Molecular biology laboratories heat and cool small samples in thermal cyclers and discard the ware after each run.
We need a single-use, semi-skirted 96-well PCR plate for 200 µL samples.

1. Supply 2,000,000 plates a year. The maker is a clean-room plastics moulder. Its tools have no side slides, and it has no labour for hand assembly.
2. Wells stand in 8 rows of 12 at 9.00 mm pitch, within 0.15 mm over the 99 × 63 mm grid. They must stay aligned at 95 °C under a 105 °C lid.
3. The cycler block has a flat 140 × 100 mm face. Its pockets are 6.0 mm across at the face, 17° included and 12 mm deep. Only wells may touch the block, and they may rise 11 mm above its face.
4. A 200 µL sample leaves at least 5 mm of air below the brim. Heat crosses the wall within 1 s over most of the heated length.
5. The sample touches only a clean, low-binding surface.
6. Film must rest on the wells alone. Strip caps must also fit: plugs 5.56 mm across, 3 mm long, up to 0.15 mm off centre. One cap takes 40 N to press home, with the plate in a rack, and 25 N to pull off.
7. The lid presses with up to 445 N over all wells. Afterwards the plate lifts out by hand with 80 N at most.
8. It spins at 2,250 × g in a carrier that supports the wells.
9. It fits a 128 × 88 mm nest whose 45° key takes 8 mm off each edge at the corner beside A12. It must not seat turned round.
10. A handler's eight fingers must locate it: two a side, 80 mm apart on long sides and 65 mm on short. Each is 3 mm wide and reaches 4 mm below the top edge; opposite faces close to 122 × 82 mm.
11. It is stored at -80 °C and may be autoclaved once, empty and open, at 121 °C for 20 minutes.
12. Mass is 30 g at most.

# The design

**What loads a well**

The lid gives each well 445 / 96 = 4.6 N. Spinning gives more: a 24 g plate with 19 g of sample at 2,250 × g weighs about 950 N, or 9.9 N a well. A cap is the worst single load, at 40 N down and 25 N up. Downward loads can run through the well into the block, rack or carrier. The upward pull has to pass from the well into whatever the user holds.

**Thin wells and a stiff grid want different plastics**

Heat needs a thin wall. Diffusion time is about thickness squared over diffusivity, so 0.25 mm of polypropylene takes 0.25² / 0.12 = 0.5 s. A 0.38 mm wall takes 1.2 s and misses the target.

A plate moulded wholly in polypropylene is the simple choice, and its surface suits the samples. But it shrinks about 1.6%, which is 1.6 mm over the 99 mm grid, and a modest variation in that uses up the 0.15 mm allowance. Heated by 75 °C, its end wells also move about 0.45 mm from the middle, against 0.26 mm for polycarbonate. Polycarbonate throughout would hold the grid, but it is hard to fill at 0.25 mm and binds samples more.

I therefore use two materials: a polycarbonate frame that sets the pitch, and 96 wells of virgin, unpigmented medical polypropylene. Polycarbonate stays stiff at 105 °C and should survive one unloaded autoclave cycle.

**Holding wells that will not bond**

The two plastics do not stick to each other. Pressing in 96 loose wells would need assembly labour, so each well is moulded through its hole in the finished frame and locked by shape.

Above the deck, a 7 mm rim overlaps the 6.3 mm hole by 0.35 mm all round. Below, four lugs fill pockets 7 mm across and 0.4 mm deep. Their bearing area is 3.7 mm², so a 25 N pull gives 25 / 3.7 = 7 MPa.

A continuous recess would be simpler to cut, but it would thin the deck all round each hole and let the well turn. Four teeth 1.5 mm wide, on the row and column lines, keep the narrow webs at full thickness. The polypropylene shrinks away from the hole by 0.05 mm a side, but its slots shrink 1.5 × 0.016 = 0.024 mm onto the teeth. That centres the well and stops it turning. Each well is a closed cup, so this joint never has to hold liquid.

**From block pocket to brim**

The outside matches the block: 6.0 mm at the shoulder and 17° over the lowest 11 mm, which leaves 1 mm below the tip in a 12 mm pocket. A nearly cylindrical neck carries the rim to 20.7 mm above the tip, or 9.7 mm above the block. The well holds about 354 µL to the brim, and 200 µL stands 6.6 mm below it.

The mouth is 5.46 mm, so a 5.56 mm plug has 0.1 mm of interference. It is parallel down to 3 mm below the brim. A lead-in 0.5 mm deep opens it to 5.96 mm, which catches a plug up to 0.2 mm off centre. Film lands on a flat ring 0.48 mm wide, 0.5 mm above the deck.

**A skirt that stops above the block**

A skirt down to the bench would hold the plate upright, but it would hit the 140 × 100 mm block face. This one is 7 mm tall and ends 2.2 mm above the face. On a bare bench the plate therefore stands on its tips.

A foot flange widens the lower edge from 1.3 to 2.2 mm for the fingers that lift the plate out. At the flange the outline is 126 × 86 mm, with 1 mm a side in the nest. The corner beside A12 is cut off. It clears the nest's key by 0.9 mm with the plate centred, while a full corner overlaps the key by 1.7 mm even with all the play taken up.

Eight notches, 4 mm wide at the top and 4.7 mm deep, take the handler's fingers. At 4 mm down they are still 3.6 mm wide.

**Deck thickness against mass**

Deck and skirt are 1.3 mm thick. The plate weighs about 24 g, 15 g of it in the frame. Walls of 2 mm would add about 7 g and break the 30 g limit.

Ribs between the wells are the other way to stiffen the deck. With 0.8 mm ribs, the second tool would have only about 1 mm of steel between rib and well, repeated over the whole grid. I leave them out, so the deck's flexing under a cap's pull stays open.

**Two shots without slides**

Both pieces are injection moulded, which suits 2 million plates a year. The frame comes first, because polycarbonate melt at about 300 °C would melt finished wells. One central gate feeds it; the far corner is about 81 / 1.3 = 62 wall thicknesses away. The gate sits in a 0.4 mm dimple so that its mark stays below the deck's top face, and a pad under the deck keeps the wall even there.

The skirt has 3° of draft. The notches cut right through it, so steel from the two tool halves meets on 3° faces and no slide is needed. The holes and pockets widen downwards.

Each well is gated at its tip, away from the sealing rim. The gate sits in a dimple 0.2 mm deep. The floor is 0.5 mm thick, and 0.3 mm over the dimple. The bore tapers 1° below the cap seat so that the core pin releases. The only undercut is the one the frame forms.

**Order of assembly**

1. Mould the frame.
2. Move it to the second cavity by robot.
3. Close the tool on both faces of the deck and inject all 96 wells at once.
4. Cool, and strip the plate off the core pins.
5. Leak-test and bag.

There are no bought parts. Film and caps are supplied separately.

**Check against the brief**

1. Volume and tooling: tooling is met in layout, with no slides and no hand assembly. Volume isn't shown: it means a plate every 16 s round the clock, so cycle time and cavities must be worked out.
2. Grid: 9.00 mm and 99 × 63 mm as drawn. The 0.15 mm tolerance and hot alignment are to be tested. An aluminium block follows only part of the frame's 0.26 mm growth; whether seats and necks can take up the other 0.17 mm has to be calculated first.
3. Block: met. The skirt clears by 2.2 mm and the rims stand 9.7 mm above the face.
4. Sample and heat: met, with 6.6 mm of air and 0.5 s over about 9 of the 11 mm. The wall thickens to 0.39 mm at the shoulder and 0.5 mm at the floor, and there it takes more than 1 s.
5. Sample surface: bare polypropylene only. Binding and cleanliness are to be tested.
6. Film and caps: the fits are met. Pressing gives 40 / 2.2 = 18 MPa along the wall, even if the full load reaches the bottom of the cone; polypropylene yields at about 30 MPa. The squeeze at a rack hole's edge comes on top and is not yet worked out. The lugs carry the pull at 7 MPa, but the deck flexes: 0.17 × 25 × 81² / (2300 × 1.3³) = 5.5 mm at mid-plate, before allowing for the holes. The user must hold the deck beside the cap. Unless the buyer agrees to that, the deck must be stiffened. To be tested.
7. Lid and removal: the lid load averages 4.6 / 2.2 = 2.1 MPa, which isn't yet shown to be safe: the hot wall's creep and the worst well's share are still needed. Removal is to be tested. Wedged 17° cones need about 64 N at a friction of 0.2, but 149 N at 0.3, which would miss. Above about 0.21 the pull passes 80 N, so the cones must be slicker or the buyer must allow less lid force.
8. Spinning: met for the wells, at 9.9 / 2.2 = 4.5 MPa against some 30 MPa at yield. The skirt's extra pull on the outer wells is to be tested.
9. Nest: met, one way round only.
10. Handler: met, with about 0.3 mm each side of a finger at its tip and 0.9 mm behind it.
11. Cold and autoclave: to be tested. Polypropylene is brittle at -80 °C.
12. Mass: met, at 24 g.

Three weak spots remain. Stacked plates wedge cone in mouth, and after a 20 N press they need about 3 N to part while the other hand holds the lower plate. The tip stands on a ring only 0.03 mm wide, so pressing caps on a bare bench would flatten it; a rack is needed. The 86 mm width is also 0.5 mm over the standard full-skirt footprint of 127.76 × 85.48 mm, so nests cut closely for that will not take this plate.

design.py (build123d, millimetres) builds the pieces and their assembly, and ends with product, the parts list, where each made piece names the folder of its shop programs. Its other words: bodies: what moves as one, the first standing still; joins: how the copies of a body hold; order: each copy with the way it comes from, and how far; carries: the load of its use; yearly: how many are made in a year; spec: the ratings, loads, sizes and flows of such a product.

FILE: design.py
"""96-well semi-skirted PCR plate, 200 µL: polypropylene wells moulded into a polycarbonate frame."""
from math import cos, radians, sqrt, tan

from build123d import *


# Grid (mates: pitch 9, for multichannel pipettes, cap strips and cycler blocks)
PITCH = 9
COLUMNS, ROWS = 12, 8

PLATE_L, PLATE_W = 126, 86      # over the foot flange
DECK_R = 1.5                    # corners of the deck
KEY = 6.5                       # corner cut off at A12, before rounding
WALL = 1.3                      # deck and skirt
SKIRT_H = 7
DRAFT = 3                       # steel shuts on steel at this angle in the notches
EDGE_R = 0.5                    # top edge
ROOT_R, INNER_R = 0.4, 1        # under the deck, and inside the skirt's corners
FOOT_OUT, FOOT_H = 1.3, 1       # foot flange, beyond the deck
FOOT_R = 0.4
NOTCH_W, NOTCH_H, NOTCH_IN = 4, 4.7, 1.8    # for a plate handler; at the top face
NOTCH_X, NOTCH_Y = 40, 32.5
NOTCH_R = 0.4
DIMPLE_D, DIMPLE_H = 3.4, 0.4   # sinks the gate
DIMPLE_SLOPE = 45
GATE_D, MARK_H = 1.4, 0.1       # a hot gate breaks off this far from its dimple's floor

# Seat: the rim bears on the deck and four lugs lie in pockets under it. The PP shrinks away from
# the hole, but onto the four teeth between the pockets, which centre the well and key it
SEAT_D, SEAT_DRAFT = 6.3, 1
POCKET_D, POCKET_H = 7, 0.4
TOOTH_W, POCKET_DRAFT = 1.5, 3
PP_SHRINK = 0.016

# Well (mates: tube 0.2, 6.0 at the shoulder, rim 7, cone of 17° over the last 11)
WELL_H = 20.7
RIM_D, RIM_H = 7, 0.5           # sealing face for film, stop for caps
RIM_DRAFT = 5
SHOULDER_D, CONE_H, CONE_ANGLE = 6, 11, 17
CONE_WALL = 0.25
MOUTH_D, PLUG_H = 5.46, 3       # parallel seat for the plug of a 0.2 mL strip cap
LEAD_OUT, LEAD_H = 0.25, 0.5    # lead-in for the plug
DEPTH, BORE_DRAFT = 20.2, 1
TIP_R = 0.9
FLOOR_R = 0.8
TIP_DIMPLE_D, TIP_DIMPLE_H = 1.1, 0.2       # sinks the gate; the well stands on the ring round it
TIP_GATE_D, TIP_SLOPE = 0.4, 20

DECK_L, DECK_W = PLATE_L - 2 * FOOT_OUT, PLATE_W - 2 * FOOT_OUT
FLARE = SKIRT_H * tan(radians(DRAFT))
DECK_Z = WELL_H - RIM_H         # the plate stands on its tips
WELL_PLACES = [((c - (COLUMNS - 1) / 2) * PITCH, ((ROWS - 1) / 2 - r) * PITCH)
               for r in range(ROWS) for c in range(COLUMNS)]    # A1, A2 ... H12


def slope(degrees):
    return tan(radians(degrees))


def outline(grow, corner_r):
    """The deck's outline, grown all round, with rounded corners."""
    with BuildSketch() as plan:
        Rectangle(DECK_L + 2 * grow, DECK_W + 2 * grow)
        chamfer(plan.vertices().sort_by(lambda v: v.X + v.Y)[-1], KEY + grow * (2 - sqrt(2)))
        fillet(plan.vertices(), corner_r)
    return plan.sketch


def make_hollow():
    """The room under the deck."""
    with BuildPart() as hollow:
        with BuildSketch(Plane.XY.offset(-SKIRT_H)):
            add(outline(FLARE - WALL, INNER_R))
        extrude(amount=SKIRT_H - WALL, taper=DRAFT)
        fillet(hollow.edges().group_by(Axis.Z)[-1], ROOT_R)
        # A pad under the gate dimple keeps the wall even
        with BuildSketch(Plane.XY.offset(-WALL)):
            Circle(DIMPLE_D / 2 + WALL * slope(DIMPLE_SLOPE / 2))
        extrude(amount=-DIMPLE_H, taper=DIMPLE_SLOPE, mode=Mode.SUBTRACT)
    return hollow.part


def make_notches():
    """The room of the eight notches, two in each side."""
    with BuildPart() as notches:
        with BuildSketch():
            with GridLocations(2 * NOTCH_X, DECK_W, 2, 2):
                Rectangle(NOTCH_W, 2 * NOTCH_IN)
            with GridLocations(DECK_L, 2 * NOTCH_Y, 2, 2):
                Rectangle(2 * NOTCH_IN, NOTCH_W)
        extrude(amount=-NOTCH_H, taper=DRAFT)
        fillet(notches.edges().filter_by(lambda edge: edge.center().Z < -NOTCH_R), NOTCH_R)
    return notches.part


def make_quarters(d):
    """A disc in the deck's underside, less the teeth: the four pockets, or the lugs that fill them."""
    with BuildPart() as quarters:
        with BuildSketch(Plane.XY.offset(-WALL)):
            Circle(d / 2)
            Rectangle(PITCH, TOOTH_W, mode=Mode.SUBTRACT)
            Rectangle(TOOTH_W, PITCH, mode=Mode.SUBTRACT)
        extrude(amount=POCKET_H, taper=POCKET_DRAFT)
    return quarters.part


def make_seats():
    """The room of the 96 holes in the deck, wider below, with their pockets."""
    with BuildPart() as seat:
        with Locations((0, 0, -WALL / 2)):
            Cone(SEAT_D / 2 + WALL * slope(SEAT_DRAFT), SEAT_D / 2, WALL)
        add(make_quarters(POCKET_D))
    with BuildPart() as seats:
        with Locations(WELL_PLACES):
            add(seat.part)
    return seats.part


def make_outside():
    """The frame, solid, with its notches."""
    with BuildPart() as outside:
        # Deck and skirt
        with BuildSketch(Plane.XY.offset(-SKIRT_H)):
            add(outline(FLARE, DECK_R + FLARE))
        extrude(amount=SKIRT_H, taper=DRAFT)
        fillet(outside.edges().group_by(Axis.Z)[-1], EDGE_R)
        # Foot flange
        with BuildSketch(Plane.XY.offset(-SKIRT_H)):
            add(outline(FOOT_OUT, DECK_R + FOOT_OUT))
        extrude(amount=FOOT_H, taper=DRAFT)
        ledge = outside.faces().filter_by(Plane.XY).sort_by(Axis.Z)[1]
        fillet(ledge.edges(), FOOT_R)
        # Dimple with the gate mark in it
        with BuildSketch():
            Circle(DIMPLE_D / 2)
        extrude(amount=-DIMPLE_H, taper=DIMPLE_SLOPE, mode=Mode.SUBTRACT)
        with Locations((0, 0, MARK_H / 2 - DIMPLE_H)):
            Cone(GATE_D / 2 + MARK_H * slope(DIMPLE_SLOPE), GATE_D / 2, MARK_H)
        add(make_notches(), mode=Mode.SUBTRACT)
    return outside.part


def make_frame():
    """Origin: the middle of the deck's top face."""
    with BuildPart() as frame:
        add(make_outside())
        add(make_hollow(), mode=Mode.SUBTRACT)
        add(make_seats(), mode=Mode.SUBTRACT)
    return frame.part


def make_bore():
    """The room inside a well."""
    half = CONE_ANGLE / 2
    floor = RIM_H - DEPTH
    # The inner cone runs parallel to the outer one, from the floor to its knee with the bore
    floor_r = SHOULDER_D / 2 - (CONE_H - WELL_H + DEPTH) * slope(half) - CONE_WALL / cos(radians(half))
    knee_h = (MOUTH_D / 2 - (DEPTH - PLUG_H) * slope(BORE_DRAFT) - floor_r) / (slope(half) - slope(BORE_DRAFT))
    with BuildPart() as bore:
        with BuildSketch(Plane.XZ) as section:
            Polygon((0, floor), (floor_r, floor), (floor_r + knee_h * slope(half), floor + knee_h),
                    (MOUTH_D / 2, RIM_H - PLUG_H), (MOUTH_D / 2, RIM_H - LEAD_H),
                    (MOUTH_D / 2 + LEAD_OUT, RIM_H), (0, RIM_H), align=None)
            fillet(section.vertices().group_by(Axis.Y)[0].sort_by(Axis.X)[-1], FLOOR_R)
        revolve(axis=Axis.Z)
    return bore.part


def make_cup():
    """The round outside of a well. The finished hole forms its waist, which is smaller by the shrinkage."""
    tip_r = SHOULDER_D / 2 - CONE_H * slope(CONE_ANGLE / 2)
    waist_r = SEAT_D / 2 * (1 - PP_SHRINK)
    with BuildPart() as cup:
        with BuildSketch(Plane.XZ) as section:
            Polygon((0, -DECK_Z), (tip_r, -DECK_Z), (SHOULDER_D / 2, CONE_H - DECK_Z),                  # cone
                    (waist_r + WALL * slope(SEAT_DRAFT), -WALL), (waist_r, 0),                          # neck, waist
                    (RIM_D / 2, 0), (RIM_D / 2 - RIM_H * slope(RIM_DRAFT), RIM_H), (0, RIM_H),          # rim
                    align=None)
            fillet(section.vertices().group_by(Axis.Y)[0].sort_by(Axis.X)[-1], TIP_R)
        revolve(axis=Axis.Z)
        # Dimple with the gate mark in it
        with BuildSketch(Plane.XY.offset(-DECK_Z)):
            Circle(TIP_DIMPLE_D / 2)
        extrude(amount=TIP_DIMPLE_H, taper=TIP_SLOPE, mode=Mode.SUBTRACT)
        with Locations((0, 0, TIP_DIMPLE_H - MARK_H / 2 - DECK_Z)):
            Cone(TIP_GATE_D / 2, TIP_GATE_D / 2 + MARK_H * slope(TIP_SLOPE), MARK_H)
    return cup.part


def make_well():
    """Origin: on the axis, level with the deck's top face."""
    with BuildPart() as well:
        add(make_cup())
        add(make_quarters(POCKET_D * (1 - PP_SHRINK)))
        add(make_bore(), mode=Mode.SUBTRACT)
    return well.part


if __name__ == "__main__":
    frame, well = make_frame(), make_well()
    assembly = Compound(children=[
        Location((0, 0, DECK_Z)) * frame,  # Frame-1
        *[Location((x, y, DECK_Z)) * well for x, y in WELL_PLACES],  # Well
    ])

WELLS = [f"Well-{n + 1}" for n in range(len(WELL_PLACES))]
D6 = 3 * COLUMNS + 5
SKIRT = {"grip": "Frame-1", "at": [0, -(DECK_W + FLARE) / 2, DECK_Z - SKIRT_H / 2]}
FLANGE = {"grip": "Frame-1", "at": [0, -DECK_W / 2, DECK_Z - SKIRT_H]}     # hooked from below on both long sides
TOP = {"grip": "Frame-1", "at": [0, 0, WELL_H]}                             # the middle of the plane of all 96 rims
# A rack carries the cones while the hand works the tip, cap or film on this rim; against a pull the other hand holds the frame
RIM = {"grip": WELLS[D6], "at": [*WELL_PLACES[D6], WELL_H]}
PULL = {**RIM, "hold": "Frame-1"}

WEIGHT_N, CAP_N, CLAMP_N, LID_N = 0.24, 40, 300, 445
PLUG_N = 10                     # for each mm of seat: a plug 0.1 over the mouth, wall 0.38, presses with 2 MPa at a friction of 0.3
SEATED_N = PLUG_N * (PLUG_H - LEAD_H)
STACK_N, CONE_FRICTION = 20, 0.2    # stacked plates nest cone in mouth; the other hand holds the plate below


def release(newtons):
    """The pull that frees all the cones at once after they were wedged with this force."""
    return round(newtons * (CONE_FRICTION - slope(CONE_ANGLE / 2)) / (CONE_FRICTION + slope(CONE_ANGLE / 2)), 1)


def act(name, mate, place, by, curve, source="estimated"):
    """One step of routine work with another piece of ware; the curve is in mm and N."""
    return {"act": name, "mate": mate, **place, "from": 0, "to": curve[-1][0], "by": [by], "curve": curve, "source": source}


product = {
    "name": "96-well semi-skirted PCR plate, 200 µL",
    "yearly": 2000000,
    "pieces": {
        "Frame": {"folder": "frame", "material": "PC", "finish": "#dde04a clear plastic"},
        "Well": {"folder": "well", "material": "PP medical", "finish": "frosted clear plastic"},
    },
    "bodies": {"plate": ["Frame-1", *WELLS]},
    "joins": [[well, "Frame-1", "overmould"] for well in WELLS],
    "order": [
        {"put": ["Frame-1"]},
        {"put": WELLS, "from": [0, 0, 1], "travel": WELL_H},    # not pushed in: all 96 are moulded in place in one shot
    ],
    "carries": [{"on": WELLS, "newtons": LID_N}],   # the heated lid at most; the cones then sit in a block, not on the floor
    "spec": {
        "size": [PLATE_L, PLATE_W, WELL_H],
        "grams": 24,
        "mates": [["Well-1", "tube 0.2"], ["Frame-1", "pitch 9"]],
        "wetted": WELLS,
        "meets": ["water", "ethanol", "autoclave"],     # autoclaved once, open and unloaded
        "range_c": [-80, 121],
        "rcf": 2250,                                    # in a carrier that supports the cones
        "celsius": [-80, 120],
        "loads": [
            {"on": WELLS[n], "newtons": CAP_N, "way": [0, 0, -1], "at": [*WELL_PLACES[n], WELL_H]} for n in (0, D6)],
        "acts": [
            act("plate grip", "gripper", SKIRT, "skirt bending", [[0, 0], [0.4, 15]], "worked"),
            act("unstack", "PCR plate", SKIRT, "cones wedging in the mouths below",
                [[0, 0], [0.05, release(STACK_N) + WEIGHT_N], [0.2, WEIGHT_N], [20, WEIGHT_N]], f"worked for a stack pressed with {STACK_N} N"),
            act("lift", "bench", SKIRT, "weight", [[0, 0], [0.5, WEIGHT_N], [20, WEIGHT_N]], "worked"),
            act("lower into a rack", "tube 0.2 hole", SKIRT, "weight", [[0, -WEIGHT_N], [CONE_H, -WEIGHT_N]], "worked"),
            act("fill a well", "tip 200", RIM, "tip sliding on the wall", [[0, 0], [10, 0], [18, 0.3]]),
            act("rub film on", "sealing film", TOP, "paddle sliding on the film", [[0, 0], [2, 5], [110, 5]]),
            act("strip cap", "0.2 mL strip cap", RIM, "plug stretching the mouth",
                [[0, 0], [LEAD_H - 0.1, 0], [LEAD_H, 15], [LEAD_H + 1, PLUG_N], [PLUG_H, SEATED_N], [PLUG_H + 0.1, CAP_N]],
                "sliding force worked; the peaks at the lead-in and on the rim estimated"),
            act("plate in nest", "tube 0.2 hole", SKIRT, "cones wedging in the block", [[0, -WEIGHT_N], [CONE_H - 0.2, -WEIGHT_N], [CONE_H, 10]]),
            act("close the heated lid", "thermal cycler", TOP, "all 96 wells between lid and block", [[0, 0], [0.1, CLAMP_N]]),
            act("plate out of the block", "tube 0.2 hole", FLANGE, "cones wedging in the block",
                [[0, 0], [0.1, release(CLAMP_N)], [0.3, WEIGHT_N], [CONE_H, WEIGHT_N]], "worked"),
            act("seal peel", "sealing film", PULL, "adhesive", [[0, 0], [3, 15], [106, 12], [110, 0]]),
            act("strip cap off", "0.2 mL strip cap", PULL, "plug stretching the mouth",
                [[0, 0], [0.1, SEATED_N], [PLUG_H - LEAD_H, 0], [PLUG_H, 0]], "worked"),
        ],
    },
}
